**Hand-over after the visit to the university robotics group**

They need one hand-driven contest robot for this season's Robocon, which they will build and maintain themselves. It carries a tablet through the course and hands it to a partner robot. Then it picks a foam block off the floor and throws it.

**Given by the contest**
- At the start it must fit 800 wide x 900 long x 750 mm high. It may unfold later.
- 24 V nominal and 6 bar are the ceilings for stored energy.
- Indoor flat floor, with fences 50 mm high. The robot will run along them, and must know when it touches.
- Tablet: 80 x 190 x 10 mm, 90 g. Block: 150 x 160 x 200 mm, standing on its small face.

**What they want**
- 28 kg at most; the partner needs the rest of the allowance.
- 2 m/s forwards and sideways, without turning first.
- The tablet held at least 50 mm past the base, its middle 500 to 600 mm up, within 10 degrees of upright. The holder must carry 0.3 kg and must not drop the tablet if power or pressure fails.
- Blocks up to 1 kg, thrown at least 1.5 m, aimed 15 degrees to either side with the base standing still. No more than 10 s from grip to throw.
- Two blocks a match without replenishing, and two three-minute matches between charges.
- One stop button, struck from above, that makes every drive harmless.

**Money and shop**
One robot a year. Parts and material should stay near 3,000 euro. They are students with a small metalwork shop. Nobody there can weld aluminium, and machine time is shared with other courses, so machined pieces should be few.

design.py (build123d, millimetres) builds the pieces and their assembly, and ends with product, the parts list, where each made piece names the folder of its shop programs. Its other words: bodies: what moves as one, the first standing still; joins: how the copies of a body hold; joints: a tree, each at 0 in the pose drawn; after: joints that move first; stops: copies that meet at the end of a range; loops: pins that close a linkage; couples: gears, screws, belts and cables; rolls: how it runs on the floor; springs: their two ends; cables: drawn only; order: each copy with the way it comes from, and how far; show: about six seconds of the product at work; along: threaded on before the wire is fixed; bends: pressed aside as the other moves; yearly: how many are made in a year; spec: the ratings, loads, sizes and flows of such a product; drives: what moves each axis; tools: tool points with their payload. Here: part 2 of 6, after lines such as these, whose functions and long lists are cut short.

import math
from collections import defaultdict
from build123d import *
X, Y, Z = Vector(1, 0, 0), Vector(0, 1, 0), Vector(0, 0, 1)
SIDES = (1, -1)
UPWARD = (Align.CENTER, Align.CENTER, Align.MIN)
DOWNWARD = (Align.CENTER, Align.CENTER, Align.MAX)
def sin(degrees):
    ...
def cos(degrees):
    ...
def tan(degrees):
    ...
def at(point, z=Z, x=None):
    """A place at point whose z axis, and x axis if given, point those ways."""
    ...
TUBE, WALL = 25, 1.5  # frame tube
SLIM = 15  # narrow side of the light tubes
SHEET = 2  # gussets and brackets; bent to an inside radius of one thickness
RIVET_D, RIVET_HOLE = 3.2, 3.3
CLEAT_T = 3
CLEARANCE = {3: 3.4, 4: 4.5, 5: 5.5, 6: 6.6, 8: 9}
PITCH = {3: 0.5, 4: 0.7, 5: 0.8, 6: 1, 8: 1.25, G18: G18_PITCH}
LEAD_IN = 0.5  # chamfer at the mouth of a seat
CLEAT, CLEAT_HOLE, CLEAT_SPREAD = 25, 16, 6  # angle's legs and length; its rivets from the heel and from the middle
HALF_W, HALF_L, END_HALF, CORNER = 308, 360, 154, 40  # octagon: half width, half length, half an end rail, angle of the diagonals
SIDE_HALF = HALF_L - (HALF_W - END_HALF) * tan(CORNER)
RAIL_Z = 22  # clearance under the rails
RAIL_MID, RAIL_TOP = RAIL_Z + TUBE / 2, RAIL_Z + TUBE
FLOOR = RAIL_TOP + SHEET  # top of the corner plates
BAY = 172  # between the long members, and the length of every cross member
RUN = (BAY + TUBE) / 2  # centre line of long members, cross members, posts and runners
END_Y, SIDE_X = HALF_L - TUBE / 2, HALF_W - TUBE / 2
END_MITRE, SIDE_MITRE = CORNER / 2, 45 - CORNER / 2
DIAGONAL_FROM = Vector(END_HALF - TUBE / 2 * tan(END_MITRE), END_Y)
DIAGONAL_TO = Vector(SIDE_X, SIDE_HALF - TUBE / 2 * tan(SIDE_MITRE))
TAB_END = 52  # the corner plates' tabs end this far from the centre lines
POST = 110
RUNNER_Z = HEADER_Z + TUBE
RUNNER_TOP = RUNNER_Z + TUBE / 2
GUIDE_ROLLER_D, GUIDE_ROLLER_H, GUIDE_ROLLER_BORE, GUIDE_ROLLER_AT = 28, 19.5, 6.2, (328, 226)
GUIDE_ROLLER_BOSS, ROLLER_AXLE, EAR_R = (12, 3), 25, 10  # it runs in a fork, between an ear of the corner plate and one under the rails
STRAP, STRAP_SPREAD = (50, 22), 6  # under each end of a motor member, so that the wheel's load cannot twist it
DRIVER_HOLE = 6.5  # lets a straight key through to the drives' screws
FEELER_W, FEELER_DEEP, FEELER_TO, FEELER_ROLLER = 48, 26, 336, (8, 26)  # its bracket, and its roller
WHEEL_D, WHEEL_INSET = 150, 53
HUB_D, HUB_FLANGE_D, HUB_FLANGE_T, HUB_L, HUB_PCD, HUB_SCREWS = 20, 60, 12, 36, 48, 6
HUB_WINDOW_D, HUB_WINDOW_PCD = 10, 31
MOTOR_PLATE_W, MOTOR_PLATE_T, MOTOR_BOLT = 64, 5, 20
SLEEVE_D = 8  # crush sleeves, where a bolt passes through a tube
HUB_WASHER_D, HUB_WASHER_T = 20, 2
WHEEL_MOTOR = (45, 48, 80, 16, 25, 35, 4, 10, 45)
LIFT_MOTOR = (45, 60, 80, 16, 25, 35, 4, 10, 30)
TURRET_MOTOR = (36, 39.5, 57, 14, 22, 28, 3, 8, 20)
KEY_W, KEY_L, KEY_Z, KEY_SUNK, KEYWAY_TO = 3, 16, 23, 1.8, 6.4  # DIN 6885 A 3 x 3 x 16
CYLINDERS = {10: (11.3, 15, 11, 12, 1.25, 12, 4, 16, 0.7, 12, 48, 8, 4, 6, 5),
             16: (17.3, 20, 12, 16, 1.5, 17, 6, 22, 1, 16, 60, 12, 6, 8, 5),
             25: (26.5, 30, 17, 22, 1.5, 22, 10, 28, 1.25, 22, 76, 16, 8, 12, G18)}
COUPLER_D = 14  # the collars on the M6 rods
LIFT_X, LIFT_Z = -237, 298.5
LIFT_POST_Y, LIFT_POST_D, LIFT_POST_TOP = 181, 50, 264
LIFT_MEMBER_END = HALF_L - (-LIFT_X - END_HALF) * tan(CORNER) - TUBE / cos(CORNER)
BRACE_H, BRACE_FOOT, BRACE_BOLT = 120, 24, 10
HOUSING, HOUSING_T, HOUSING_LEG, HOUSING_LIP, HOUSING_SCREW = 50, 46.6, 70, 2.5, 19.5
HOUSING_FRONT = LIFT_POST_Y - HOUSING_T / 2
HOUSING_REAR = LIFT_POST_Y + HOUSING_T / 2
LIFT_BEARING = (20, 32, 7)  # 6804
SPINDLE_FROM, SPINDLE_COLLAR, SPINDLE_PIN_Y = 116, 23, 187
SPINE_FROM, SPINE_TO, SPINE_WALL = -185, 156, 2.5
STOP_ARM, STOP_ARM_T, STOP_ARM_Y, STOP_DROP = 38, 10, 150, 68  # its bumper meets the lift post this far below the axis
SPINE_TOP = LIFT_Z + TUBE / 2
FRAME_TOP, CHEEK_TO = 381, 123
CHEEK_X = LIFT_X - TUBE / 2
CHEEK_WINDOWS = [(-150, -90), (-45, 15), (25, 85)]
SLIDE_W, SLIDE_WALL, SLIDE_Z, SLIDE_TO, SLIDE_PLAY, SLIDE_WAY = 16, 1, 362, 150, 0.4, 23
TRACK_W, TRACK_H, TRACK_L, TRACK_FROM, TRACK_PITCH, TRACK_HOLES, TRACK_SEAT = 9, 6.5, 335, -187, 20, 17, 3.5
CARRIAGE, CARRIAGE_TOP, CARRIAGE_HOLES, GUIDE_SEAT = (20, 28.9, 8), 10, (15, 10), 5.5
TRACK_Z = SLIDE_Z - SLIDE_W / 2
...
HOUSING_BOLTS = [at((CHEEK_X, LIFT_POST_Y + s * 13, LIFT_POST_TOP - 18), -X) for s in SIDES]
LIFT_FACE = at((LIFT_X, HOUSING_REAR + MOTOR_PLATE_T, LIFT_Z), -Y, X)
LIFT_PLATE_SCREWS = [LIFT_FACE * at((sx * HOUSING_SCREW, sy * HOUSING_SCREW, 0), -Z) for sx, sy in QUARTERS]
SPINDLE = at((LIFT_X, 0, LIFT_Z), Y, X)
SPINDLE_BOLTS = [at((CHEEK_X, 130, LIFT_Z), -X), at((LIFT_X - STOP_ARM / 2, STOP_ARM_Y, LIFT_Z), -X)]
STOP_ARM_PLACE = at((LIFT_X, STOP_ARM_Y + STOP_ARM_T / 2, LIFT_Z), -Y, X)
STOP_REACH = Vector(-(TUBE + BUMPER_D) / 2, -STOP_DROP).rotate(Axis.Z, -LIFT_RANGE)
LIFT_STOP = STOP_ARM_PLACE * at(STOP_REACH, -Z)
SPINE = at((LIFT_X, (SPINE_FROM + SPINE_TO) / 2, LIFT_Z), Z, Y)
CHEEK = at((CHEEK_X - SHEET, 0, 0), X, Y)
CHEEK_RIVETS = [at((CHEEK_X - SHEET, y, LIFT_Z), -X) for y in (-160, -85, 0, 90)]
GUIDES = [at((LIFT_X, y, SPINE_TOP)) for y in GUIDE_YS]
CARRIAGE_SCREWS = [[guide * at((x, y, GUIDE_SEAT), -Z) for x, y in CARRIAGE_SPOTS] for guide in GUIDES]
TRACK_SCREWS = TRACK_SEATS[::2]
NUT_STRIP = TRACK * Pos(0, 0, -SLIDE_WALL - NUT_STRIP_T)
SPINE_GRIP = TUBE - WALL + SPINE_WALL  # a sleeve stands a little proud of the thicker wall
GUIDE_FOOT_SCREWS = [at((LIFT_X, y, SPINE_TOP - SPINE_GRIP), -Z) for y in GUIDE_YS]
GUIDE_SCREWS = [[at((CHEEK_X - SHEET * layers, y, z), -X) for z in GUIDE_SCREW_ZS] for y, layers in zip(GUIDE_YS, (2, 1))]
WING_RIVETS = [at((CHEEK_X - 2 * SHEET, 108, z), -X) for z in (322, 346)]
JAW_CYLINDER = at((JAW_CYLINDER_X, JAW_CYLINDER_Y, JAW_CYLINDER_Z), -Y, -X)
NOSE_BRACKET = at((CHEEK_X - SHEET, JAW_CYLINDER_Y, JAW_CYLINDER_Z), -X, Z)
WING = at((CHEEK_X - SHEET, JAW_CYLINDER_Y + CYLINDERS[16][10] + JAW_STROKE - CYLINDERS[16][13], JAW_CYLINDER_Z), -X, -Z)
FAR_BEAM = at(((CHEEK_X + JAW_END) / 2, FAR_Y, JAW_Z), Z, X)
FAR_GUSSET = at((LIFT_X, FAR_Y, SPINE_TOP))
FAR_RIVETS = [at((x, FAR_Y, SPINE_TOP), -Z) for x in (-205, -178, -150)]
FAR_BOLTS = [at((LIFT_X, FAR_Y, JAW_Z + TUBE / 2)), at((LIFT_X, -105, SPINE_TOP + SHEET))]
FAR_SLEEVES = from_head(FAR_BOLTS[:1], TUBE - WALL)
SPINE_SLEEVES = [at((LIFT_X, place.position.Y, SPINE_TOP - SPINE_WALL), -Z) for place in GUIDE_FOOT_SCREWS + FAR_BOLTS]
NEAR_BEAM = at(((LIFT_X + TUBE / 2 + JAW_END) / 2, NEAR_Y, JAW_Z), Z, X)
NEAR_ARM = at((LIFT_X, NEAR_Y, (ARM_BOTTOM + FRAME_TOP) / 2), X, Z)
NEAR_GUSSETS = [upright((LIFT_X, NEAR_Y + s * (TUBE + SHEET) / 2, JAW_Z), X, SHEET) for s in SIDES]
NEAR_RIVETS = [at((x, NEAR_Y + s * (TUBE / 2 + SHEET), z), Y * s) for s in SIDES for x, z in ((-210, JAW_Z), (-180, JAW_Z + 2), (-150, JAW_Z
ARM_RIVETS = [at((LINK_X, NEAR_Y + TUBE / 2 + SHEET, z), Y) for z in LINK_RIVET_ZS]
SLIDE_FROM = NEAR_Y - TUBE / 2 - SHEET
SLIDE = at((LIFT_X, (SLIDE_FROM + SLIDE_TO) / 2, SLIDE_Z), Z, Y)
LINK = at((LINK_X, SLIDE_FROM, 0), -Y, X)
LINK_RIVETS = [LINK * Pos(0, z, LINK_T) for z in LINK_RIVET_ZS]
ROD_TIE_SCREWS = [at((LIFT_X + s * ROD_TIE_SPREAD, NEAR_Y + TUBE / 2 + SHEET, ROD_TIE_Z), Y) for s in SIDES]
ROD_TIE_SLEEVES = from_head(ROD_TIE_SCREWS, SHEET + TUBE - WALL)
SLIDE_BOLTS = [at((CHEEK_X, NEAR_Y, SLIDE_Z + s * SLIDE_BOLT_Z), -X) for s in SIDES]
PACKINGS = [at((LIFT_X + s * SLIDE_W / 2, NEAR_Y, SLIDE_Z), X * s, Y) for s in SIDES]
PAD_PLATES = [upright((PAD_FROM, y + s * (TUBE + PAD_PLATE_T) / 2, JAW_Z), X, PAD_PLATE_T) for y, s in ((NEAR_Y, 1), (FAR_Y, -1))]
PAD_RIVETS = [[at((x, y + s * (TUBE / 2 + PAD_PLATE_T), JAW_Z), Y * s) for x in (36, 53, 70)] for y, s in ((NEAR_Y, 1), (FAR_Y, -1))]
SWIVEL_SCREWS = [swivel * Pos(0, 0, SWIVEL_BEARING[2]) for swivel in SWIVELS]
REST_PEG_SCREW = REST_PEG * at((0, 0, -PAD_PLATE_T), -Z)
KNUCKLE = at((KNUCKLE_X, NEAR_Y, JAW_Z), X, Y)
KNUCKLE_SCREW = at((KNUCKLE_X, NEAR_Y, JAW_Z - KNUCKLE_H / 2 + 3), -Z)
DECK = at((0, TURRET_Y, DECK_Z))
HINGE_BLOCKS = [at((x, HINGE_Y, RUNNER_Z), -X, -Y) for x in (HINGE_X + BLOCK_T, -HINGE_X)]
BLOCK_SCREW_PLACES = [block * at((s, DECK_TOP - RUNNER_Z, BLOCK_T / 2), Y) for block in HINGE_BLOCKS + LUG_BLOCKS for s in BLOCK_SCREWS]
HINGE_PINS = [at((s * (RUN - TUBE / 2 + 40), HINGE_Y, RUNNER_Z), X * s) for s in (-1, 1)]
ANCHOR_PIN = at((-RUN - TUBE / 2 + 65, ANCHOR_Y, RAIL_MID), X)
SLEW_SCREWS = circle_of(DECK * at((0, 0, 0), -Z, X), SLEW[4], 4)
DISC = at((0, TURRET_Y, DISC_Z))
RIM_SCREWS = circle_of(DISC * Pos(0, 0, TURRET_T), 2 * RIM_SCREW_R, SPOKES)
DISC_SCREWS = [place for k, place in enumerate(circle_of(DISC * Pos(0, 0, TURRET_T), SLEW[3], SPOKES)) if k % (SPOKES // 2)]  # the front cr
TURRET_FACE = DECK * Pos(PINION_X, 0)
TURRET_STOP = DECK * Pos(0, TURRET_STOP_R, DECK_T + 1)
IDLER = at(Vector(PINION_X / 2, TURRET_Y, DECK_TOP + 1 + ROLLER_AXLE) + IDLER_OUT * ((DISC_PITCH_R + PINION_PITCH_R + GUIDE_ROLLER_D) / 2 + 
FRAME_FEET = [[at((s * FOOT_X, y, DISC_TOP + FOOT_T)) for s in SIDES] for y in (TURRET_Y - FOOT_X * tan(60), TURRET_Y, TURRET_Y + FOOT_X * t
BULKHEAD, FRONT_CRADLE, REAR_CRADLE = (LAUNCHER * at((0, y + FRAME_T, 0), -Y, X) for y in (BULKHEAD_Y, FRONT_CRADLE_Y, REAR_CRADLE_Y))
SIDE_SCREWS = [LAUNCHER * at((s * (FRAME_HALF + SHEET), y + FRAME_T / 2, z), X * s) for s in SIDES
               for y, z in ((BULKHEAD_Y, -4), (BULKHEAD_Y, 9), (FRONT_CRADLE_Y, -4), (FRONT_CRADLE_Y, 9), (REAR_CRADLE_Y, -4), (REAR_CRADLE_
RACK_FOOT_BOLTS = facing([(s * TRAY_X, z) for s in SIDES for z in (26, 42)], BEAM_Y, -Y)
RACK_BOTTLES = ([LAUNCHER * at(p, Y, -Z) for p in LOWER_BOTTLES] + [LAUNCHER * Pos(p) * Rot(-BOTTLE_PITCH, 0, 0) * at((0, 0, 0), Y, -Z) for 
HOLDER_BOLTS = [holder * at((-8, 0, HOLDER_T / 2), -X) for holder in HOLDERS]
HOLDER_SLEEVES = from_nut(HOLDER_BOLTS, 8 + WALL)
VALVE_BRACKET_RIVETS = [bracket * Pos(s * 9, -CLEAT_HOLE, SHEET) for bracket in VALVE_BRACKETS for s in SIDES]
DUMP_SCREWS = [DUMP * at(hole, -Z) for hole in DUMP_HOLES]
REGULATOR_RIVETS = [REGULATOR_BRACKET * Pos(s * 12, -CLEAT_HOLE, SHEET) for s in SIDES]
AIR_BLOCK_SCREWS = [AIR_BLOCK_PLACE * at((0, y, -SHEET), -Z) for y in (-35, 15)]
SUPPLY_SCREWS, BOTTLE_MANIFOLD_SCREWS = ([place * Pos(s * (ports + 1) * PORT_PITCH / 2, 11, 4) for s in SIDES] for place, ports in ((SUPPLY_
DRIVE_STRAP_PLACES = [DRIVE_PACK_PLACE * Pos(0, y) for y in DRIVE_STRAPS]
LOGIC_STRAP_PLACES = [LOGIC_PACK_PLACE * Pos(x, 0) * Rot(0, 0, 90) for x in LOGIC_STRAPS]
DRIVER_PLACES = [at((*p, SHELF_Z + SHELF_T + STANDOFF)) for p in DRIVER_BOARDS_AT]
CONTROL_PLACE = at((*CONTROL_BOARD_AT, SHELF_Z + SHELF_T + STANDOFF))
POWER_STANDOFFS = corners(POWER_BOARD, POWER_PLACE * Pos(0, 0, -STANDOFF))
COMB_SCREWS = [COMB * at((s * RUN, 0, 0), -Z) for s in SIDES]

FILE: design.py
# stick-on clips for two runs each, where these leave for a moving link: body, diameter, and a place whose x points along them
CLIPS = {"jaw clip": ("frame", 4.5, at((-RUN, -85, RUNNER_TOP), Z, -X)),
         "reed clip": ("frame", 4.5, at((-RUN, -67, RUNNER_TOP), Z, -X)),
         "strut clip": ("frame", 6, at((RUN, 40, RUNNER_TOP - TUBE), -Z, Y)),
         "runner clip": ("frame", 4.5, at((RUN + TUBE / 2, 165, RUNNER_Z), X, Y)),
         "post clip": ("frame", 4.5, at((LIFT_X, LIFT_POST_Y + LIFT_POST_D / 2, 215), Y, Z)),
         "brake clip": ("frame", 4.5, at((LIFT_X + TUBE / 2, LIFT_POST_Y + 12, 215), X, Z)),
         "deck clip": ("deck", 4.5, at((148, 180, DECK_Z), -Z, -Y)),
         "presenter clip": ("turret", 4.5, LAUNCHER * at((FRAME_HALF + SHEET, 214, 24), X, Z)),
         "clamp clip": ("turret", 4.5, LAUNCHER * at((FRAME_HALF + SHEET, 236, 24), X, Z)),
         "throw clip": ("turret", 6, LAUNCHER * at((-FRAME_HALF, FRONT_CRADLE_Y + FRAME_T / 2, 36), -X, -Y))}
SHELF_STANDOFFS = [p for size, places in ((DRIVER_BOARD, DRIVER_PLACES), (CONTROL_BOARD, [CONTROL_PLACE])) for place in places for p in corners(size, place * Pos(0, 0, -STANDOFF))]


# ================================================================ features that many pieces share
def drill(seat, pattern, d, depth, start=0):
    """Holes under the fasteners of pattern, from start to depth below their heads, in the piece that sits at seat."""
    with Locations(*[seat.inverse() * place * Pos(0, 0, -start) for place in pattern]):
        Cylinder(d / 2, depth - start, align=DOWNWARD, mode=Mode.SUBTRACT)


def tap_blind(seat, pattern, size, depth, start=0):
    """Blind threads, with the tap drill three pitches deeper."""
    drill(seat, pattern, size, depth, start)
    drill(seat, pattern, round(size - PITCH[size], 1), depth + 3 * PITCH[size], start)


def sunk_head(size):
    return round(2.24 * size + 0.2, 2)


def countersink(seat, pattern, size, depth):
    """Seats for ISO 10642 heads, with their clearance holes."""
    drill(seat, pattern, CLEARANCE[size], depth)
    head = sunk_head(size)
    with Locations(*[seat.inverse() * place for place in pattern]):
        Cone(0.5, head / 2, head / 2 - 0.5, align=DOWNWARD, mode=Mode.SUBTRACT)


def lead_in(d, z, spots=((0, 0),)):
    """Chamfers the mouths of upright holes: on the underside if z is 0, else on the face at z."""
    with Locations(*[at((x, y, z), Z if z else -Z) for x, y in spots]):
        Cone(d / 2 - LEAD_IN, d / 2 + LEAD_IN, 2 * LEAD_IN, align=DOWNWARD, mode=Mode.SUBTRACT)


def rivet_holes(seat, pattern, depth=2 * SHEET + WALL + 1):
    drill(seat, pattern, RIVET_HOLE, depth)


def sleeve_holes(seat, sleeves, across=TUBE):
    """Opens the wall of a tube through which its crush sleeves go in."""
    drill(seat, [place * Pos(0, 0, across) for place in sleeves], SLEEVE_D + 0.2, across / 2)


def tube(length, w=TUBE, h=TUBE, wall=WALL, mitres=(0, 0)):
    """Box tube along x about the origin; the mitres make it shorter on its +y side."""
    with BuildSketch() as plan:
        Polygon(*[(end * (length / 2 - side * w / 2 * tan(mitres[end > 0])), side * w / 2) for end, side in ((-1, -1), (1, -1), (1, 1), (-1, 1))], align=None)
    extrude(plan.sketch, h / 2, both=True)
    Box(2 * length, w - 2 * wall, h - 2 * wall, mode=Mode.SUBTRACT)


def angle(length, leg, thick):
    """Equal angle along x, its heel on the axis."""
    with BuildSketch(Plane.YZ) as section:
        Polygon((0, 0), (leg, 0), (leg, thick), (thick, thick), (thick, leg), (0, leg), align=None)
    extrude(section.sketch, length / 2, both=True)


def outline(points, radius=2, plane=Plane.XY):
    """A polygon with rounded corners; a third number at a corner is its own radius."""
    with BuildSketch(plane) as shape:
        corners_ = [p[:2] for p in points]
        turning = sum(a[0] * b[1] - b[0] * a[1] for a, b in zip(corners_, corners_[1:] + corners_[:1]))
        Polygon(*(corners_ if turning > 0 else corners_[::-1]), align=None)
        for r in {p[2] if len(p) > 2 else radius for p in points} - {0}:
            wanted = [Vector(p[:2]) for p in points if (p[2] if len(p) > 2 else radius) == r]
            fillet([v for v in shape.vertices() if any((Vector(v) - p).length < 1e-4 for p in wanted)], r)
    return shape.sketch


def fold(heel, outward, points, radius=2):
    """A flange folded up from the sheet on z = 0. Its outer face passes through heel and looks outward.
    points is its outline by (along the bend, height), from one end of the bend to the other."""
    along, (a, b) = outward.cross(Z), sorted((points[0][0], points[-1][0]))
    with BuildSketch(Plane(Vector(heel) + along * a, x_dir=outward, z_dir=along)) as bend:
        with Locations((-2 * SHEET, 2 * SHEET)):
            Circle(2 * SHEET)
            Circle(SHEET, mode=Mode.SUBTRACT)
            Rectangle(2 * SHEET, 2 * SHEET, align=(Align.MIN, Align.MAX), mode=Mode.INTERSECT)
    extrude(bend.sketch, b - a)
    face = outline([(points[0][0], 2 * SHEET, 0), *points, (points[-1][0], 2 * SHEET, 0)], radius, Plane(heel, x_dir=along, z_dir=-outward))
    extrude(face, SHEET, dir=-outward)


def turned(profile):
    """The solid of revolution about z of a closed (radius, z) profile."""
    with BuildSketch(Plane.XZ) as section:
        Polygon(*profile, align=None)
    revolve(section.sketch, Axis.Z)


def hexagon(flats, height, z=0, mode=Mode.ADD):
    with BuildSketch(Plane.XY.offset(z)) as section:
        RegularPolygon(flats / 2, 6, major_radius=False)
    extrude(section.sketch, height, mode=mode)


def sector(place, inner, outer, half, length):
    """A curved ledge about the z axis of place, half degrees to each side of its x."""
    with BuildSketch(Plane(place * Rot(0, 0, -half) * Rot(90, 0, 0))) as section:
        with Locations((inner, 0)):
            Rectangle(outer - inner, length, align=Align.MIN)
    revolve(section.sketch, Axis(place), 2 * half)


# ================================================================ base
def make_end_rail():
    with BuildPart() as rail:
        tube(2 * DIAGONAL_FROM.X, mitres=(END_MITRE, END_MITRE))
        rivet_holes(END_RAILS[0], BASE_RIVETS + FOOT_RIVETS)
    return rail.part


def make_side_rail():
    with BuildPart() as rail:
        tube(2 * DIAGONAL_TO.Y, mitres=(SIDE_MITRE, SIDE_MITRE))
        rivet_holes(SIDE_RAILS[0], BASE_RIVETS + FEELER_RIVETS + EAR_RIVETS)
    return rail.part


def make_diagonal_rail():
    with BuildPart() as rail:
        tube((DIAGONAL_TO - DIAGONAL_FROM).length, mitres=(END_MITRE, SIDE_MITRE))
        rivet_holes(DIAGONALS[0], BASE_RIVETS, SHEET + TUBE)  # through both walls: it is turned over for the other hand
    return rail.part


def make_long_member():
    with BuildPart() as member:
        tube(2 * (HALF_L - TUBE))
        rivet_holes(LONG_MEMBERS[0], BASE_RIVETS + BRACE_FOOT_RIVETS + STRAP_RIVETS)
        drill(LONG_MEMBERS[0], MOTOR_BOLTS[6:], DRIVER_HOLE, 0, -BAY)
        drill(LONG_MEMBERS[0], [ANCHOR_PIN], 8.1, 70)
    return member.part


def make_cross_member():
    with BuildPart() as member:
        tube(BAY)
        rivet_holes(CROSS_MEMBERS[1], BASE_RIVETS + STRAP_RIVETS)
        drill(CROSS_MEMBERS[0], MOTOR_BOLTS[4:6], DRIVER_HOLE, 0, -BAY)
    return member.part


def make_rest_member():
    """The cross member that the rest post is bolted to."""
    with BuildPart() as member:
        tube(BAY)
        rivet_holes(REST_MEMBER, BASE_RIVETS + STRAP_RIVETS)
        drill(REST_MEMBER, REST_FOOT_BOLTS, CLEARANCE[4], 2 * TUBE)
        sleeve_holes(REST_MEMBER, REST_MEMBER_SLEEVES)
    return member.part


def make_motor_member():
    with BuildPart() as member:
        tube(BAY)
        rivet_holes(MOTOR_MEMBERS[0], BASE_RIVETS + STRAP_RIVETS)
        drill(MOTOR_MEMBERS[0], MOTOR_BOLTS[:2], CLEARANCE[5], TUBE)
        sleeve_holes(MOTOR_MEMBERS[0], MOTOR_SLEEVES[:2])
    return member.part


def make_lift_member():
    with BuildPart() as member:
        tube(LIFT_MEMBER_END - RUN - TUBE / 2, mitres=(0, CORNER))
        rivet_holes(LIFT_MEMBER, BASE_RIVETS)
        drill(LIFT_MEMBER, BRACE_BOLTS, CLEARANCE[5], 2 * TUBE)
        sleeve_holes(LIFT_MEMBER, BRACE_SLEEVES)
    return member.part


def make_member_strap():
    with BuildPart() as strap:
        with BuildSketch():
            RectangleRounded(*STRAP, 3, align=(Align.MIN, Align.CENTER))
        extrude(amount=SHEET)
        rivet_holes(STRAPS[0], STRAP_RIVETS[:4])
    return strap.part


def corner_plate(sx, sy, *windows):
    """The gusset over one quarter of the base, with a tab on each cross member, an ear for the guide roller, and windows where it carries nothing."""
    inner, outer, (ear_x, ear_y) = BAY / 2, BAY / 2 + TUBE, GUIDE_ROLLER_AT
    side_tab, end_tab = MOTOR_SIDE_X - TUBE / 2, MOTOR_END_Y - TUBE / 2
    points = [(TAB_END, inner), (side_tab, inner), (side_tab, TAB_END), (side_tab + TUBE, TAB_END), (side_tab + TUBE, inner), (HALF_W, inner),
              (HALF_W, ear_y - 16), (ear_x + EAR_R, ear_y - EAR_R, 8), (ear_x + EAR_R, ear_y + EAR_R, 8), (HALF_W - (ear_y + EAR_R - SIDE_HALF) / tan(CORNER), ear_y + EAR_R),
              (END_HALF, HALF_L), (outer + 3, HALF_L), (outer + 3, HALF_L - TUBE - 2, 1), (inner, HALF_L - TUBE - 2), (inner, end_tab + TUBE),
              (TAB_END, end_tab + TUBE), (TAB_END, end_tab), (inner, end_tab), (inner, outer), (TAB_END, outer)]
    extrude(outline([(sx * p[0], sy * p[1], *p[2:]) for p in points], 3), SHEET)
    for window in windows:
        extrude(outline([(sx * x, sy * y) for x, y in window], 6), SHEET, mode=Mode.SUBTRACT)
    rivet_holes(CORNER_PLATE, BASE_RIVETS)
    drill(CORNER_PLATE, GUIDE_ROLLERS, 5.2, 2 * TUBE)


def strap_slots(places, width):
    with Locations(*[CORNER_PLATE.inverse() * place * Pos(s * (width + STRAP_T) / 2, 0) for place in places for s in SIDES]):
        Box(STRAP_T + 1.5, STRAP_W + 0.4, 6 * SHEET, mode=Mode.SUBTRACT)


def make_front_right_plate():
    with BuildPart() as plate:
        corner_plate(1, -1, [(208, 113), (281, 113), (281, 146), (208, 146)], [(128, 134), (174, 134), (174, 284), (128, 284), (113, 270), (113, 149)])
        rivet_holes(CORNER_PLATE, VALVE_BRACKET_RIVETS + REGULATOR_RIVETS)
        drill(CORNER_PLATE, on_floor(PILLARS_AT) + SUPPLY_SCREWS + DUMP_SCREWS, CLEARANCE[3], TUBE)
    return plate.part


def make_front_left_plate():
    with BuildPart() as plate:
        corner_plate(-1, -1, [(238, 113), (281, 113), (281, 216), (238, 250)], [(113, 134), (176, 134), (176, 184), (113, 184)], [(124, 200), (168, 200), (168, 280), (124, 280)])
        rivet_holes(CORNER_PLATE, CLEAT_FOOT_RIVETS)
        drill(CORNER_PLATE, on_floor(PILLARS_AT) + POWER_STANDOFFS, CLEARANCE[3], 10)
        strap_slots(DRIVE_STRAP_PLACES, DRIVE_PACK[0])
    return plate.part


def make_rear_right_plate():
    with BuildPart() as plate:
        corner_plate(1, 1, [(113, 113), (281, 113), (281, 165), (113, 165)], [(153, 180), (200, 180), (200, 225), (270, 225), (153, 324)])
        rivet_holes(CORNER_PLATE, VALVE_BRACKET_RIVETS)
        drill(CORNER_PLATE, AIR_BLOCK_SCREWS, CLEARANCE[4], SHEET)
    return plate.part


def make_rear_left_plate():
    with BuildPart() as plate:
        corner_plate(-1, 1, [(254, 113), (281, 113), (281, 216), (254, 238)], [(113, 160), (220, 160), (220, 202), (113, 202)])
        rivet_holes(CORNER_PLATE, BRACE_FOOT_RIVETS)
        drill(CORNER_PLATE, BRACE_BOLTS, CLEARANCE[5], TUBE)
        strap_slots(LOGIC_STRAP_PLACES, LOGIC_PACK[1])
    return plate.part


def make_roller_ear():
    """The lower prong of a guide roller's fork; it is turned over for the other hand."""
    (x, y), corner = GUIDE_ROLLER_AT, DIAGONAL_MID + DIAGONAL_WAY * 62
    across = Z.cross(DIAGONAL_WAY) * 9
    with BuildPart() as ear:
        extrude(outline([(SIDE_X - 9, 187), (HALF_W, 187), (HALF_W, y - 16), (x + EAR_R, y - EAR_R, 8), (x + EAR_R, y + EAR_R, 8), (SIDE_X, y + EAR_R),
                         tuple(corner + across)[:2], tuple(corner - across)[:2], (SIDE_X - 9, y - 5)], 3), SHEET)
        rivet_holes(ROLLER_EARS[2], EAR_RIVETS)
        drill(ROLLER_EARS[2], GUIDE_ROLLERS, 6.1, SHEET)
    return ear.part


def make_guide_roller():
    r, bore, boss, top = GUIDE_ROLLER_D / 2, GUIDE_ROLLER_BORE / 2, GUIDE_ROLLER_BOSS[0] / 2, GUIDE_ROLLER_H + GUIDE_ROLLER_BOSS[1]
    with BuildPart() as roller:
        turned([(bore, 0), (r - 1, 0), (r, 1), (r, GUIDE_ROLLER_H - 1), (r - 1, GUIDE_ROLLER_H), (boss, GUIDE_ROLLER_H), (boss, top), (bore, top)])
    return roller.part


def make_feeler_bracket():
    """Lies on the side rail; two windowed cheeks hang down outside it and guard the switch."""
    half, root = FEELER_W / 2 - 2 * SHEET, HALF_W + 0.5
    with BuildPart() as bracket:
        extrude(outline([(HALF_W - TUBE, -half), (FEELER_TO, -half, 0), (FEELER_TO, half, 0), (HALF_W - TUBE, half)], 3), SHEET)
        for s in SIDES:
            fold((0, s * FEELER_W / 2, 0), Y * s, [(s * root, FEELER_DEEP), (s * FEELER_TO, FEELER_DEEP)])
        with BuildSketch(Plane.XZ):
            with Locations(((root + FEELER_TO) / 2, FEELER_DEEP / 2 + 1)):
                RectangleRounded(20, 12, 2)
        extrude(amount=FEELER_W, both=True, mode=Mode.SUBTRACT)
        rivet_holes(FEELER_BRACKETS[0], FEELER_RIVETS)
        drill(FEELER_BRACKETS[0], FEELER_SCREWS, CLEARANCE[3], 15)
    return bracket.part


def make_portal_post():
    with BuildPart() as post:
        tube(POST)
        rivet_holes(PORTAL_POSTS[0], FOOT_RIVETS + HEAD_RIVETS)
        rivet_holes(PORTAL_POSTS[0], SIDE_RIVETS, SHEET + TUBE)
    return post.part


def make_header():
    with BuildPart() as header:
        tube(BAY + 2 * TUBE)
        rivet_holes(HEADERS[0], HEAD_RIVETS)
    return header.part


def make_runner():
    with BuildPart() as runner:
        tube(2 * HALF_L)
        rivet_holes(RUNNERS[0], SIDE_RIVETS, SHEET + TUBE)
        rivet_holes(RUNNERS[1], PANEL_RIVETS)
        drill(RUNNERS[0], SADDLE_BOLTS, CLEARANCE[5], SADDLE)
        drill(RUNNERS[0], HOLDER_BOLTS, CLEARANCE[4], 40)
        sleeve_holes(RUNNERS[0], HOLDER_SLEEVES)
        drill(RUNNERS[0], HINGE_PINS, 8.1, 45)
        drill(RUNNERS[0], COMB_SCREWS, 2.7, CLIP_L + 2 * WALL)
    return runner.part


def make_foot_gusset():
    inner, outer = BAY / 2, BAY / 2 + TUBE
    with BuildPart() as gusset:
        extrude(outline([(70, RAIL_Z), (outer, RAIL_Z), (outer, 74), (inner - 2, 74), (70, RAIL_TOP + 3)], 1), SHEET)
        rivet_holes(PORTAL_GUSSETS[0], FOOT_RIVETS)
    return gusset.part


def make_head_gusset():
    inner, outer, under = BAY / 2, BAY / 2 + TUBE, RAIL_TOP + POST
    with BuildPart() as gusset:
        extrude(outline([(62, under), (inner, under), (inner, 131), (outer, 131), (outer, RUNNER_TOP), (inner, RUNNER_TOP), (62, under + TUBE)], 1), SHEET)
        rivet_holes(PORTAL_GUSSETS[0], HEAD_RIVETS)
    return gusset.part


def make_side_gusset():
    with BuildPart() as gusset:
        extrude(outline([(0, 100), (TUBE, 100), (TUBE, 150), (68, RUNNER_TOP - TUBE), (68, RUNNER_TOP), (0, RUNNER_TOP)], 1), SHEET)
        rivet_holes(SIDE_GUSSETS[0], SIDE_RIVETS)
    return gusset.part


def make_switch_panel():
    """A channel; its flanges butt on the runner and on its gusset, and so take the blow on the stop button."""
    half, outer = PANEL_W / 2 - 2 * SHEET, BAY / 2 + TUBE
    with BuildPart() as panel:
        extrude(outline([(BAY / 2, -half), (PANEL_TO, -half, 0), (PANEL_TO, half, 0), (BAY / 2, half)]), SHEET)
        for s, root in ((1, outer), (-1, outer + SHEET)):
            fold((0, s * PANEL_W / 2, 0), Y * s, [(s * root, PANEL_DEEP), (s * PANEL_TO, 10)])
        rivet_holes(SWITCH_PANEL, PANEL_RIVETS)
        drill(SWITCH_PANEL, [STOP_PLACE], 22.3, SHEET)
        drill(SWITCH_PANEL, [MAIN_SWITCH], 6.2, SHEET)
    return panel.part


def make_cleat():
    with BuildPart() as cleat:
        angle(CLEAT, CLEAT, CLEAT_T)
        rivet_holes(CLEAT_PLACE, CLEAT_FOOT_RIVETS + CLEAT_POST_RIVETS)
    return cleat.part


def make_sensor_post():
    with BuildPart() as post:
        tube(SENSOR_POST_TOP - FLOOR, TUBE, SLIM, mitres=(0, SENSOR_POST_MITRE))
        rivet_holes(SENSOR_POST, CLEAT_POST_RIVETS + SENSOR_RIVETS)
        rivet_holes(SENSOR_POST, [at((SENSOR_POST_AT[0], SENSOR_POST_AT[1] - TUBE / 2, SENSOR_POST_HOLE), -Y)])  # a spare hole
    return post.part


def make_sensor_plate():
    with BuildPart() as plate:
        extrude(outline([(-53, -11), (SLIM / 2, -11), (SLIM / 2, 15), (-53, 15)]), SHEET)
        rivet_holes(SENSOR_PLATE, SENSOR_RIVETS)
        drill(SENSOR_PLATE, SENSOR_SCREWS, CLEARANCE[3], 15)
    return plate.part


def make_rest_post():
    with BuildPart() as post:
        tube(REST_TOP - RAIL_Z)
        drill(REST_POST, REST_BOLTS + REST_FOOT_BOLTS, CLEARANCE[4], SHEET + TUBE)
        sleeve_holes(REST_POST, REST_SLEEVES + REST_FOOT_SLEEVES)
    return post.part


def make_rest_head():
    with BuildPart() as head:
        extrude(outline([(-24, 0), (TUBE / 2, 0), (TUBE / 2, 40), (-24, 40)], 1), SHEET)
        drill(REST_HEAD, REST_BOLTS, CLEARANCE[4], SHEET)
    return head.part


# ================================================================ wheels
HUB_PROFILE = [(HUB_D / 2 - 0.55, -HUB_L / 2), (HUB_D / 2 - 0.05, 0.5 - HUB_L / 2), (HUB_D / 2 - 0.05, -HUB_FLANGE_T / 2), (HUB_FLANGE_D / 2, -HUB_FLANGE_T / 2)]
HUB_PROFILE += [(r, -z) for r, z in HUB_PROFILE[::-1]]

def make_hub():
    bore = WHEEL_MOTOR[7] / 2
    with BuildPart() as hub:
        turned([(bore, LEAD_IN - HUB_L / 2), (bore + LEAD_IN, -HUB_L / 2), *HUB_PROFILE, (bore + LEAD_IN, HUB_L / 2), (bore, HUB_L / 2 - LEAD_IN)])
        Box(KEYWAY_TO, KEY_W, HUB_L, align=(Align.MIN, Align.CENTER, Align.CENTER), mode=Mode.SUBTRACT)
        with PolarLocations(HUB_PCD / 2, 2 * HUB_SCREWS):  # tapped; the two rows take them in turn
            Cylinder(2, HUB_FLANGE_T, mode=Mode.SUBTRACT)
        with PolarLocations(HUB_WINDOW_PCD / 2, HUB_SCREWS, 90 / HUB_SCREWS):
            Cylinder(HUB_WINDOW_D / 2, HUB_FLANGE_T, mode=Mode.SUBTRACT)
    return hub.part


def motor_seat(motor, thick):
    """The pilot hole and countersunk screw holes of a gear motor whose face lies on z = 0."""
    Cylinder(motor[4] / 2 + 0.05, 3 * thick, mode=Mode.SUBTRACT)
    countersink(Pos(), circle_of(Pos(0, 0, thick), motor[5], 4, 45), motor[6], thick)


def make_motor_plate():
    half, bottom = MOTOR_PLATE_W / 2, RAIL_Z - WHEEL_D / 2
    with BuildPart() as plate:
        extrude(outline([(-half, bottom), (half, bottom), (half, 26, 14), (-half, 26, 14)], 3), MOTOR_PLATE_T)
        motor_seat(WHEEL_MOTOR, MOTOR_PLATE_T)
        drill(MOTOR_FACES[0], MOTOR_BOLTS[:2], 5, TUBE + MOTOR_PLATE_T)  # tapped
    return plate.part


def spacer(d, bore, length):
    turned([(bore / 2, 0), (d / 2 - 0.3, 0), (d / 2, 0.3), (d / 2, length - 0.3), (d / 2 - 0.3, length), (bore / 2, length)])


def make_hub_washer():
    with BuildPart() as washer:
        spacer(HUB_WASHER_D, CLEARANCE[4], HUB_WASHER_T)
    return washer.part


def make_short_sleeve():
    with BuildPart() as sleeve:
        spacer(SLEEVE_D, CLEARANCE[4], SLIM - WALL)
    return sleeve.part


def make_valve_sleeve():
    with BuildPart() as sleeve:
        spacer(VALVE_SLEEVE_D, CLEARANCE[3], SLIM - WALL)
    return sleeve.part


def make_crush_sleeve():
    with BuildPart() as sleeve:
        spacer(SLEEVE_D, CLEARANCE[5], TUBE - WALL)
    return sleeve.part


# ================================================================ lift and jaws
def make_lift_post():
    with BuildPart() as post:
        tube(LIFT_POST_TOP - FLOOR, LIFT_POST_D, TUBE)
        rivet_holes(LIFT_POST, BRACE_RIVETS)
        drill(LIFT_POST, HOUSING_BOLTS, CLEARANCE[5], TUBE)
    return post.part


def brace(hand):
    """A triangular knee with its foot on the corner plate; hand is 1 in front of the post and -1 behind it."""
    a, b = hand * CHEEK_X, hand * -BAY / 2
    extrude(outline([(a, -2 * SHEET, 0), (a, -BRACE_FOOT), (b, -BRACE_FOOT), (b, -2 * SHEET, 0)]), SHEET)
    fold((0, 0, 0), Y, [(a, BRACE_H), (a + hand * TUBE, BRACE_H), (b, 16)])
    rivet_holes(BRACES[hand < 0], BRACE_RIVETS + BRACE_FOOT_RIVETS)
    drill(BRACES[hand < 0], BRACE_BOLTS, CLEARANCE[5], 2 * SHEET)


def make_front_brace():
    with BuildPart() as knee:
        brace(1)
    return knee.part


def make_rear_brace():
    with BuildPart() as knee:
        brace(-1)
    return knee.part


def make_lift_housing():
    half, leg = HOUSING / 2, (TUBE - 2 * WALL - 0.4) / 2
    with BuildPart() as housing:
        extrude(outline([(-leg, -HOUSING_LEG, 1), (leg, -HOUSING_LEG, 1), (leg, -half, 9), (half, -half), (half, half), (-half, half), (-half, -half), (-leg, -half, 9)], 4), HOUSING_T)
        with Locations((0, 0, HOUSING_T)):
            CounterBoreHole(LIFT_BEARING[1] / 2 - 2, LIFT_BEARING[1] / 2, HOUSING_T - HOUSING_LIP)
        lead_in(LIFT_BEARING[1], HOUSING_T)
        tap_blind(LIFT_HOUSING, LIFT_PLATE_SCREWS, 4, MOTOR_PLATE_T + 10)
        drill(LIFT_HOUSING, HOUSING_BOLTS, CLEARANCE[5], TUBE)
    return housing.part


def make_lift_plate():
    with BuildPart() as plate:
        with BuildSketch():
            RectangleRounded(HOUSING, HOUSING, 4)
        extrude(amount=MOTOR_PLATE_T)
        motor_seat(LIFT_MOTOR, MOTOR_PLATE_T)
        drill(LIFT_FACE, LIFT_PLATE_SCREWS, CLEARANCE[4], MOTOR_PLATE_T)
    return plate.part


SPINDLE_TO, SPINDLE_BORE_FROM = HOUSING_REAR - 0.5, HOUSING_REAR - 30
SEAT_R, STUB_R, END_FLOAT = (LIFT_BEARING[0] + 0.01) / 2, (TUBE - 2 * SPINE_WALL - 0.3) / 2, 0.2  # the bearing seats are k5
COLLAR_FROM, COLLAR_TO = HOUSING_FRONT + HOUSING_LIP + LIFT_BEARING[2], HOUSING_REAR - LIFT_BEARING[2] - END_FLOAT
SPINDLE_PROFILE = [(STUB_R - 1, SPINDLE_FROM), (STUB_R, SPINDLE_FROM + 1), (STUB_R, HOUSING_FRONT), (SEAT_R, HOUSING_FRONT + 0.5), (SEAT_R, COLLAR_FROM),
                   (SPINDLE_COLLAR / 2, COLLAR_FROM), (SPINDLE_COLLAR / 2, COLLAR_TO), (SEAT_R, COLLAR_TO), (SEAT_R, SPINDLE_TO - 0.5), (SEAT_R - 0.5, SPINDLE_TO)]


def make_lift_spindle():
    bore = LIFT_MOTOR[7] / 2
    with BuildPart() as spindle:
        turned([(0, SPINDLE_FROM), *SPINDLE_PROFILE, (bore + LEAD_IN, SPINDLE_TO), (bore, SPINDLE_TO - LEAD_IN), (bore, SPINDLE_BORE_FROM), (0, SPINDLE_BORE_FROM)])
        drill(SPINDLE, SPINDLE_BOLTS, 5.1, STOP_ARM)
        with Locations((0, 0, SPINDLE_PIN_Y)):
            Cylinder(2, 2 * SPINDLE_COLLAR, rotation=(0, 90, 0), mode=Mode.SUBTRACT)
    return spindle.part


def make_spine():
    with BuildPart() as spine:
        tube(SPINE_TO - SPINE_FROM, wall=SPINE_WALL)
        drill(SPINE, SPINDLE_BOLTS, 5.1, STOP_ARM)
        drill(SPINE, GUIDE_FOOT_SCREWS + FAR_BOLTS, CLEARANCE[5], 2 * TUBE + SHEET)
        sleeve_holes(SPINE, SPINE_SLEEVES)
        rivet_holes(SPINE, CHEEK_RIVETS)
    return spine.part


def make_cheek():
    """The windowed side of the lift frame, folded over the slide."""
    low, high = LIFT_Z - TUBE / 2, FRAME_TOP - 2 * SHEET
    with BuildPart() as cheek:
        extrude(outline([(SPINE_FROM, high, 0), (SPINE_FROM, low), (CHEEK_TO, low), (CHEEK_TO, high, 0)]), SHEET)
        fold((0, FRAME_TOP, 0), Y, [(SPINE_FROM, TUBE + SHEET), (CHEEK_TO, TUBE + SHEET)])
        for a, b in CHEEK_WINDOWS:
            extrude(outline([(a, 320), (b, 320), (b, 364), (a, 364)], 4), SHEET, mode=Mode.SUBTRACT)
        rivet_holes(CHEEK, CHEEK_RIVETS + WING_RIVETS)
        drill(CHEEK, sum(GUIDE_SCREWS, []), CLEARANCE[4], 2 * SHEET)
    return cheek.part


def square_window(x, y, w, h, depth):
    """A window for a sharp-cornered tube, its corners drilled out."""
    with Locations((x, y)):
        Box(w, h, depth, align=UPWARD, mode=Mode.SUBTRACT)
        with GridLocations(w - 2, h - 2, 2, 2):
            Cylinder(2, depth, align=UPWARD, mode=Mode.SUBTRACT)


def make_stop_arm():
    """Sits on the spine's end, and carries the bumper that meets the lift post."""
    h, way = STOP_ARM / 2, STOP_REACH.normalized()
    tip = [tuple(STOP_REACH + way * 7 + Z.cross(way) * (s * 7))[:2] for s in (-1, 1)]
    with BuildPart() as arm:
        extrude(outline([(-h, -h), (h, -h), (h, 7, 8), *tip, (7, h, 8), (-h, h)], 5), STOP_ARM_T)
        square_window(0, 0, TUBE + SLIDE_PLAY, TUBE + SLIDE_PLAY, STOP_ARM_T)
        drill(STOP_ARM_PLACE, SPINDLE_BOLTS[1:], 5.1, STOP_ARM)
        drill(STOP_ARM_PLACE, [LIFT_STOP], 5, STOP_ARM_T)  # tapped
    return arm.part


def make_slide_guide():
    """Stands on the spine and carries a ball carriage."""
    high = TRACK_Z - CARRIAGE_TOP - SPINE_TOP
    with BuildPart() as guide:
        Box(TUBE, TUBE, high, align=UPWARD)
        drill(GUIDES[1], CARRIAGE_SCREWS[1], CLEARANCE[3], high)
        drill(GUIDES[1], CARRIAGE_SCREWS[1], 6, 0, -GUIDE_SEAT)
        tap_blind(GUIDES[1], GUIDE_FOOT_SCREWS, 5, SPINE_GRIP + 11)
        drill(GUIDES[1], GUIDE_SCREWS[1], 4, SHEET + TUBE)  # tapped
    return guide.part


def make_nose_bracket():
    reach = CHEEK_X - SHEET - JAW_CYLINDER_X
    with BuildPart() as bracket:
        extrude(outline([(-15, -2 * SHEET, 0), (-15, -24), (30, -24), (30, -2 * SHEET, 0)]), SHEET)
        fold((0, 0, 0), Y, [(-15, reach + 14, 8), (12, reach + 14, 8), (30, 12)])
        drill(NOSE_BRACKET, GUIDE_SCREWS[0], CLEARANCE[4], SHEET)
        drill(NOSE_BRACKET, [JAW_CYLINDER * Pos(0, 0, SHEET)], CYLINDERS[16][3] + 0.2, SHEET)
    return bracket.part


def make_wing():
    """Guards the jaw cylinder and steadies its rear eye."""
    reach, (eye_w, _, eye_r) = CHEEK_X - SHEET - JAW_CYLINDER_X, CYLINDERS[16][11:14]
    with BuildPart() as wing:
        extrude(outline([(-62, -2 * SHEET, 0), (-52, -24), (30, -24), (30, -2 * SHEET, 0)]), SHEET)
        fold((0, 0, 0), Y, [(-62, 8), (-39, 20, 30), (-18, 34, 10), (16, 34, 8), (30, 14)])
        with Locations((0, 0, reach)):
            Box(2 * eye_r + 0.4, 3 * SHEET, eye_w + 0.4, mode=Mode.SUBTRACT)
        rivet_holes(WING, WING_RIVETS)
    return wing.part


def make_far_beam():
    with BuildPart() as beam:
        tube(JAW_END - CHEEK_X)
        rivet_holes(FAR_BEAM, FAR_RIVETS + PAD_RIVETS[1])
        drill(FAR_BEAM, FAR_BOLTS[:1], CLEARANCE[5], TUBE)
        sleeve_holes(FAR_BEAM, FAR_SLEEVES)
    return beam.part


def make_far_gusset():
    with BuildPart() as gusset:
        extrude(outline([(-TUBE / 2, -TUBE / 2), (97, -TUBE / 2), (97, TUBE / 2), (TUBE / 2, 53), (-TUBE / 2, 53)]), SHEET)
        rivet_holes(FAR_GUSSET, FAR_RIVETS)
        drill(FAR_GUSSET, FAR_BOLTS, CLEARANCE[5], TUBE + SHEET)
    return gusset.part


def make_near_beam():
    with BuildPart() as beam:
        tube(JAW_END - LIFT_X - TUBE / 2)
        rivet_holes(NEAR_BEAM, NEAR_RIVETS + PAD_RIVETS[0])
        drill(NEAR_BEAM, [KNUCKLE_SCREW], 2.7, 8)
    return beam.part


def make_near_arm():
    with BuildPart() as arm:
        tube(FRAME_TOP - ARM_BOTTOM)
        rivet_holes(NEAR_ARM, ARM_RIVETS, SHEET + TUBE)
        drill(NEAR_ARM, ROD_TIE_SCREWS, CLEARANCE[4], SHEET + TUBE)
        sleeve_holes(NEAR_ARM, ROD_TIE_SLEEVES)
        drill(NEAR_ARM, [at((LIFT_X, SLIDE_FROM, SLIDE_Z), -Y)], SLIDE_WAY, TUBE + SHEET)
        drill(NEAR_ARM, SLIDE_BOLTS, CLEARANCE[4], TUBE)
    return arm.part


def make_near_gusset():
    """Joins arm and beam, and keys them to the slide tube."""
    h, top, low = TUBE / 2, FRAME_TOP - JAW_Z, ARM_BOTTOM - JAW_Z
    with BuildPart() as gusset:
        extrude(outline([(-h, low), (h, low), (h, -h), (40, -h), (100, -2), (100, h), (h, h), (h, top, 6), (-h, top, 6)]), SHEET)
        with Locations((0, SLIDE_Z - JAW_Z)):
            Box(SLIDE_W + SLIDE_PLAY, SLIDE_W + SLIDE_PLAY, 3 * SHEET, mode=Mode.SUBTRACT)
        rivet_holes(NEAR_GUSSETS[0], NEAR_RIVETS + ARM_RIVETS)
        drill(NEAR_GUSSETS[0], ROD_TIE_SCREWS, CLEARANCE[4], SHEET)
    return gusset.part


def make_jaw_link():
    """Hangs from the near jaw, which is run along its slide by it when the air is off; its cross arm is the tie's seat."""
    head, (low, high), right = LINK_RIVET_ZS[0], (ROD_TIE_Z + s * ROD_TIE_H / 2 for s in (-1, 1)), LIFT_X + TUBE / 2 - LINK_X
    with BuildPart() as link:
        with BuildSketch():
            add(outline([(-4.5, head, 0), (-4.5, high + 8, 10), (-7, LINK_WIDEST, 80), (-3, LINK_TIP, 2.5), (3, LINK_TIP, 2.5), (7, LINK_WIDEST, 80), (4.5, high + 8, 10), (4.5, head, 0)]))
            add(outline([(-6, low, 0), (right, low), (right, high), (-6, high, 0)], 1))
            with Locations((0, head)):
                Circle(7)
        extrude(amount=LINK_T)
        rivet_holes(LINK, LINK_RIVETS)
        drill(LINK, ROD_TIE_SCREWS, CLEARANCE[4], 2 * SHEET + TUBE + LINK_T)
    return link.part


def make_rod_tie():
    """A slim bar from the near jaw out to the piston rod."""
    h, x, z, eye = ROD_TIE_H / 2, JAW_CYLINDER_X - LIFT_X, JAW_CYLINDER_Z - ROD_TIE_Z, COUPLER_D / 2 + 1.5
    with BuildPart() as bar:
        extrude(outline([(x - 14, -h), (TUBE / 2, -h), (TUBE / 2, h), (x + eye, h), (x + eye, z + eye, 8), (x - eye, z + eye, 8), (x - eye, h), (x - 14, h)], 1.5), ROD_TIE_T)
        with Locations((x, z)):
            Hole(COUPLER_SHANK / 2 + COUPLER_FLOAT)
        with Locations(*[(s * ROD_TIE_SPREAD, 0) for s in SIDES]):
            Hole(2)  # tapped
    return bar.part


def make_slide_tube():
    with BuildPart() as slide:
        tube(SLIDE_TO - SLIDE_FROM, SLIDE_W, SLIDE_W, SLIDE_WALL)
        drill(SLIDE, TRACK_SCREWS, CLEARANCE[3], TRACK_H)
    return slide.part


def make_nut_strip():
    with BuildPart() as strip:
        with BuildSketch():
            RectangleRounded(TRACK_L, NUT_STRIP_W, 2)
        extrude(amount=NUT_STRIP_T)
        drill(NUT_STRIP, TRACK_SCREWS, 3, SLIDE_W)  # tapped
    return strip.part


def make_slide_packing():
    with BuildPart() as packing:
        with BuildSketch():
            RectangleRounded(*PACKING, 2)
        extrude(amount=PACKING_T)
        drill(PACKINGS[0], SLIDE_BOLTS, CLEARANCE[4], TUBE)
    return packing.part


def make_rod_coupler():
    """Screws on to the piston rod, and floats in the tie's eye between its shoulder and a washer: the rod takes no side load."""
    size, shank, head = CYLINDERS[16][6], COUPLER_SHANK / 2, COUPLER_D / 2
    core = (size - PITCH[size]) / 2
    with BuildPart() as coupler:
        turned([(core, -COUPLER_HEAD), (head, -COUPLER_HEAD), (head, 0), (shank, 0), (shank, COUPLER_L - 0.3), (shank - 0.3, COUPLER_L), (core, COUPLER_L)])
        drill(Pos(), [Pos(0, 0, COUPLER_L), at((0, 0, -COUPLER_HEAD), -Z)], size, COUPLER_TAP)  # tapped
    return coupler.part


def make_pad_plate():
    h, t = PAD_H / 2, TUBE / 2
    with BuildPart() as plate:
        extrude(outline([(-66, -t), (-11, -t), (-11, -h), (PAD_W + 4, -h), (PAD_W + 4, h), (-11, h), (-11, t), (-66, t)]), PAD_PLATE_T)
        for y in SIDES:  # lightening windows under the rubber
            extrude(outline([(4, y * 8), (PAD_W - 4, y * 8), (PAD_W - 4, y * (h - 6)), (4, y * (h - 6))], 6), PAD_PLATE_T, mode=Mode.SUBTRACT)
        rivet_holes(PAD_PLATES[1], PAD_RIVETS[1])
        drill(PAD_PLATES[1], SWIVEL_SCREWS[1:], 4, PAD_PROUD)  # tapped
        drill(PAD_PLATES[1], [REST_PEG_SCREW], CLEARANCE[5], PAD_PLATE_T)
    return plate.part


SWIVEL_PROFILE = [(SWIVEL_HUB_D / 2 - 0.3, 0), (SWIVEL_HUB_D / 2, 0.3), (SWIVEL_HUB_D / 2, SWIVEL_H - SWIVEL_T), (SWIVEL_D / 2 - 0.3, SWIVEL_H - SWIVEL_T), (SWIVEL_D / 2, SWIVEL_H - SWIVEL_T + 0.3)]
SWIVEL_SEAT_R = (SWIVEL_BEARING[1] - 0.01) / 2  # N7
SWIVEL_BORE = [(SWIVEL_SEAT_R + LEAD_IN, 0), (SWIVEL_SEAT_R, LEAD_IN), (SWIVEL_SEAT_R, SWIVEL_BEARING[2]), (SWIVEL_WAY / 2, SWIVEL_BEARING[2]), (SWIVEL_WAY / 2, SWIVEL_H)]


def make_swivel_disc():
    """The grip presses its lip on to the bearing's outer ring."""
    with BuildPart() as disc:
        turned([*SWIVEL_PROFILE, (SWIVEL_D / 2, SWIVEL_H), *SWIVEL_BORE[::-1]])
    return disc.part


def make_swivel_pad():
    with BuildPart() as pad:
        Cylinder(SWIVEL_D / 2, FACING_T, align=UPWARD)
        Hole(SWIVEL_WAY / 2)
    return pad.part


def make_rest_peg():
    with BuildPart() as peg:
        Cylinder(REST_PEG_D / 2, REST_PEG_L, align=UPWARD)
        chamfer(peg.edges().filter_by(GeomType.CIRCLE), LEAD_IN)
        tap_blind(Pos(), [Rot(180, 0, 0)], 5, REST_PEG_TAP)
    return peg.part


def make_knuckle():
    """A rounded bumper on the near jaw's beam."""
    with BuildPart() as knuckle:
        Box(KNUCKLE_W, KNUCKLE_H, KNUCKLE_L)
        fillet(knuckle.edges(), KNUCKLE_R)
        Box(TUBE + PRINT_PLAY, TUBE + PRINT_PLAY, KNUCKLE_L, mode=Mode.SUBTRACT)
        drill(KNUCKLE, [KNUCKLE_SCREW], 3.8, 6)
        drill(KNUCKLE, [KNUCKLE_SCREW], 7.5, 0, -4)
    return knuckle.part


# ================================================================ deck and turret
def make_saddle():
    with BuildPart() as saddle:
        tube(SADDLE_L, SADDLE, SADDLE, SADDLE_WALL)
        drill(SADDLES[0], SADDLE_BOLTS, CLEARANCE[5], SADDLE)
    return saddle.part


def make_saddle_liner():
    side = SADDLE - 2 * SADDLE_WALL - PRINT_PLAY
    with BuildPart() as liner:
        Box(SADDLE_L - 8, side, side)
        chamfer(liner.edges(), 0.8)
        Box(SADDLE_L, TUBE + PRINT_PLAY, TUBE + PRINT_PLAY, mode=Mode.SUBTRACT)
        drill(SADDLES[0], SADDLE_BOLTS, CLEARANCE[5], SADDLE)
    return liner.part


def make_deck():
    front, rear, tip = SADDLE_Y - SADDLE_L / 2 - TURRET_Y, HINGE_Y + 5 - TURRET_Y, PINION_X + 24
    with BuildPart() as deck:
        extrude(outline([(-188, front), (125, front), (tip, -24), (tip, 24), (130, rear), (-130, rear), (-130, 20), (-188, -85)], 8), DECK_T)
        for window in ([(-105, 10), (-56, 10), (-26, 56), (-18, rear - 24), (-105, rear - 24)], [(108, 100), (108, rear - 24), (18, rear - 24), (26, 56), (56, 22), (146, 22)],
                       [(14, front + 18), (118, front + 18), (176, -48), (160, -24), (52, -24), (14, -52)], [(-175, front + 14), (-112, front + 14), (-84, front + 26), (-84, -12), (-133, -12), (-175, -88)]):
            extrude(outline(window, 8), DECK_T, mode=Mode.SUBTRACT)
        Hole(30)
        drill(DECK, SLEW_SCREWS, 4.8, DECK_T)  # coarse, so that the ring can be centred
        drill(DECK, [TURRET_STOP], 5, 2 * DECK_T)  # tapped
        countersink(DECK, BLOCK_SCREW_PLACES, 4, DECK_T)
        with Locations((PINION_X, 0)):
            Hole(TURRET_MOTOR[4] / 2 + 0.05)
        with BuildSketch():
            with Locations(DECK.inverse() * IDLER * Pos(1 - IDLER_TRAVEL / 2, 0, DECK_Z - IDLER.position.Z)):
                SlotCenterToCenter(IDLER_TRAVEL + 2, 5.2)
        extrude(amount=DECK_T, mode=Mode.SUBTRACT)
        countersink(DECK, circle_of(TURRET_FACE * Pos(0, 0, DECK_T), TURRET_MOTOR[5], 4, 45), 3, DECK_T)
    return deck.part


def make_hinge_block():
    top = DECK_Z - RUNNER_Z
    with BuildPart() as block:
        extrude(outline([(-BLOCK_R, -BLOCK_R, 10), (BLOCK_R, -BLOCK_R, 10), (BLOCK_L - BLOCK_R, 6, 4), (BLOCK_L - BLOCK_R, top), (-BLOCK_R, top)], 1), BLOCK_T)
        Hole(5)
        lead_in(10, 0)
        lead_in(10, BLOCK_T)
        tap_blind(HINGE_BLOCKS[0], BLOCK_SCREW_PLACES[:2], 4, DECK_T + 9)
    return block.part


ANCHOR_SPACER_L = STRUT_X + BAY / 2 - CYLINDERS[25][11] / 2 - 0.3


def make_anchor_spacer():
    with BuildPart() as sleeve:
        spacer(14, 8.2, ANCHOR_SPACER_L)
    return sleeve.part


def toothed(pitch_r, teeth, turn=0):
    """The section of a 5M pulley, with round grooves."""
    with BuildSketch() as section:
        Circle(pitch_r - BELT_LINE)
        with PolarLocations(pitch_r - BELT_LINE - GROOVE_SUNK, teeth, turn):
            Circle(GROOVE_D / 2, mode=Mode.SUBTRACT)
    return section.sketch


def make_turret_disc():
    with BuildPart() as disc:
        Cylinder(TURRET_R, TURRET_T, align=UPWARD)
        with BuildSketch() as windows:
            Circle(WINDOW_TO)
            Circle(WINDOW_FROM, mode=Mode.SUBTRACT)
            with PolarLocations(WINDOW_TO / 2, SPOKES):
                Rectangle(WINDOW_TO + 10, SPOKE_W, mode=Mode.SUBTRACT)
            fillet(windows.vertices(), 4)
        extrude(amount=TURRET_T, mode=Mode.SUBTRACT)
        drill(DISC, DISC_SCREWS + sum(FRAME_FEET, []), CLEARANCE[4], FOOT_T + TURRET_T)
        drill(DISC, RIM_SCREWS, CLEARANCE[4], TURRET_T)
    return disc.part


def make_turret_rim():
    """The turret's pulley. The disc lies in its rebate, on z = 0."""
    teeth = toothed(DISC_PITCH_R, DISC_TEETH)
    with BuildPart() as rim:
        with BuildSketch():
            add(teeth)
            Circle(RIM_BORE_R, mode=Mode.SUBTRACT)
            with PolarLocations(RIM_LUG_R, SPOKES):
                Rectangle(RIM_BORE_R + 1 - RIM_LUG_R, RIM_LUG_W, align=(Align.MIN, Align.CENTER))
        extrude(amount=-RIM_H)
        with BuildSketch():
            Circle(RIM_FLANGE_R)
            Circle(TURRET_R + PRINT_PLAY / 2, mode=Mode.SUBTRACT)
        extrude(amount=TURRET_T)
        drill(DISC, RIM_SCREWS, 2.8, TURRET_T + RIM_H)
    return rim.part


# ================================================================ launcher
def launcher_frame(seat, feet, top, play=0.8):
    """A printed cross wall that stands on the disc and guides the tray tubes; top is its outline above them, from right to left."""
    floor = [(x, (DISC_TOP - LAUNCHER.position.Z - x * sin(ROLL)) / cos(ROLL), 0) for x in (-FRAME_HALF, FRAME_HALF)]
    extrude(outline(floor + top, 3), FRAME_T)
    wall_y = (seat * Pos(0, 0, FRAME_T / 2)).position.Y
    for foot in feet:
        toward = math.copysign(1, foot.position.Y - wall_y)
        with Locations(seat.inverse() * Pos(foot.position.X, wall_y + toward * (FRAME_T + FOOT_L - 2) / 2, DISC_TOP)):
            Box(16, FOOT_L + 2, FOOT_T, align=UPWARD)
    drill(seat, feet, CLEARANCE[4], FOOT_T)
    with Locations(*[(s * TRAY_X, 0) for s in SIDES]):
        Box(SLIM + play, TUBE + play, FRAME_T, align=UPWARD, mode=Mode.SUBTRACT)
    drill(seat, SIDE_SCREWS, 2.8, 15)


def make_bulkhead():
    with BuildPart() as wall:
        launcher_frame(BULKHEAD, FRAME_FEET[0], [(FRAME_HALF, 18), (76, 50), (54, 50), (46, 20), (-46, 20), (-54, 50), (-76, 50), (-FRAME_HALF, 18)])
        with Locations((0, 0, FRAME_T)):
            Box(84, 30, FRAME_T - 8, align=DOWNWARD, mode=Mode.SUBTRACT)
        Hole((CYLINDERS[16][3] + PRINT_PLAY) / 2)
        drill(BULKHEAD, RACK_FOOT_BOLTS, CLEARANCE[4], SLIM + FRAME_T)
    return wall.part


def ledges(cradle_y, toward):
    """Where each bottle's ledge begins, on the face of a cradle that looks toward +y (1) or -y (-1)."""
    y = cradle_y + FRAME_T - 3 if toward > 0 else cradle_y - LIP_L
    return [bottle * Pos(0, 0, y - bottle.position.Y + (bottle in RACK_BOTTLES[2:]) * BOTTLE_D / 2 * sin(BOTTLE_PITCH)) for bottle in RACK_BOTTLES]

def cradle(seat, feet, places, **how):
    launcher_frame(seat, feet, [(FRAME_HALF, 140), (-88, 140), (-88, 114), (-70, 109, 1), (-86, 98, 40), (-FRAME_HALF, 80, 40)], **how)  # its left edge follows the bottles
    way = PUSHER_ROD_X + COUPLER_D / 2 + 1.5  # for the guide rods' collars
    extrude(outline([(-way, THROW_Z - 12.5), (way, THROW_Z - 12.5), (way, 160), (-way, 160)], 7), FRAME_T, mode=Mode.SUBTRACT)
    with Locations(*[seat.inverse() * bottle for bottle in RACK_BOTTLES[2:]]):
        Cylinder(BOTTLE_SEAT_R, BOTTLE_L, align=UPWARD, mode=Mode.SUBTRACT)
    for k, place in enumerate(places):
        sector(seat.inverse() * place, BOTTLE_SEAT_R - (k < 2), BOTTLE_D / 2 + LIP_T, LIP_HALF, LIP_L + 3)
    with Locations(*[seat.inverse() * bottle * Pos(BOTTLE_SEAT_R - BOTTLE_RING_R, 0) for bottle in RACK_BOTTLES[:2]]):
        Cylinder(BOTTLE_RING_R, BOTTLE_L, align=UPWARD, mode=Mode.SUBTRACT)
    drill(seat, feet, FOOT_ACCESS, 0, -BOTTLE_D)  # a straight key reaches the feet's screws through the ledges
    with Locations((0, THROW_Z)):
        Hole(CYLINDERS[25][1] / 2 + 0.5)
    Hole(CYLINDERS[16][1] / 2 + 0.5)
    extrude(outline([(-44, -7), (-14, -7), (-14, 7), (-44, 7)], 4), FRAME_T, mode=Mode.SUBTRACT)  # way for the tray's air tubes and lead
    extrude(outline([(16, 10), (50, 10), (50, -26), (16, -26)], 5), FRAME_T, mode=Mode.SUBTRACT)


def make_front_cradle():
    with BuildPart() as wall:
        cradle(FRONT_CRADLE, FRAME_FEET[1], ledges(FRONT_CRADLE_Y, 1))
    return wall.part


def make_rear_cradle():
    with BuildPart() as wall:
        cradle(REAR_CRADLE, FRAME_FEET[2], ledges(REAR_CRADLE_Y, -1), play=4)  # the tray's tubes only pass through here
    return wall.part
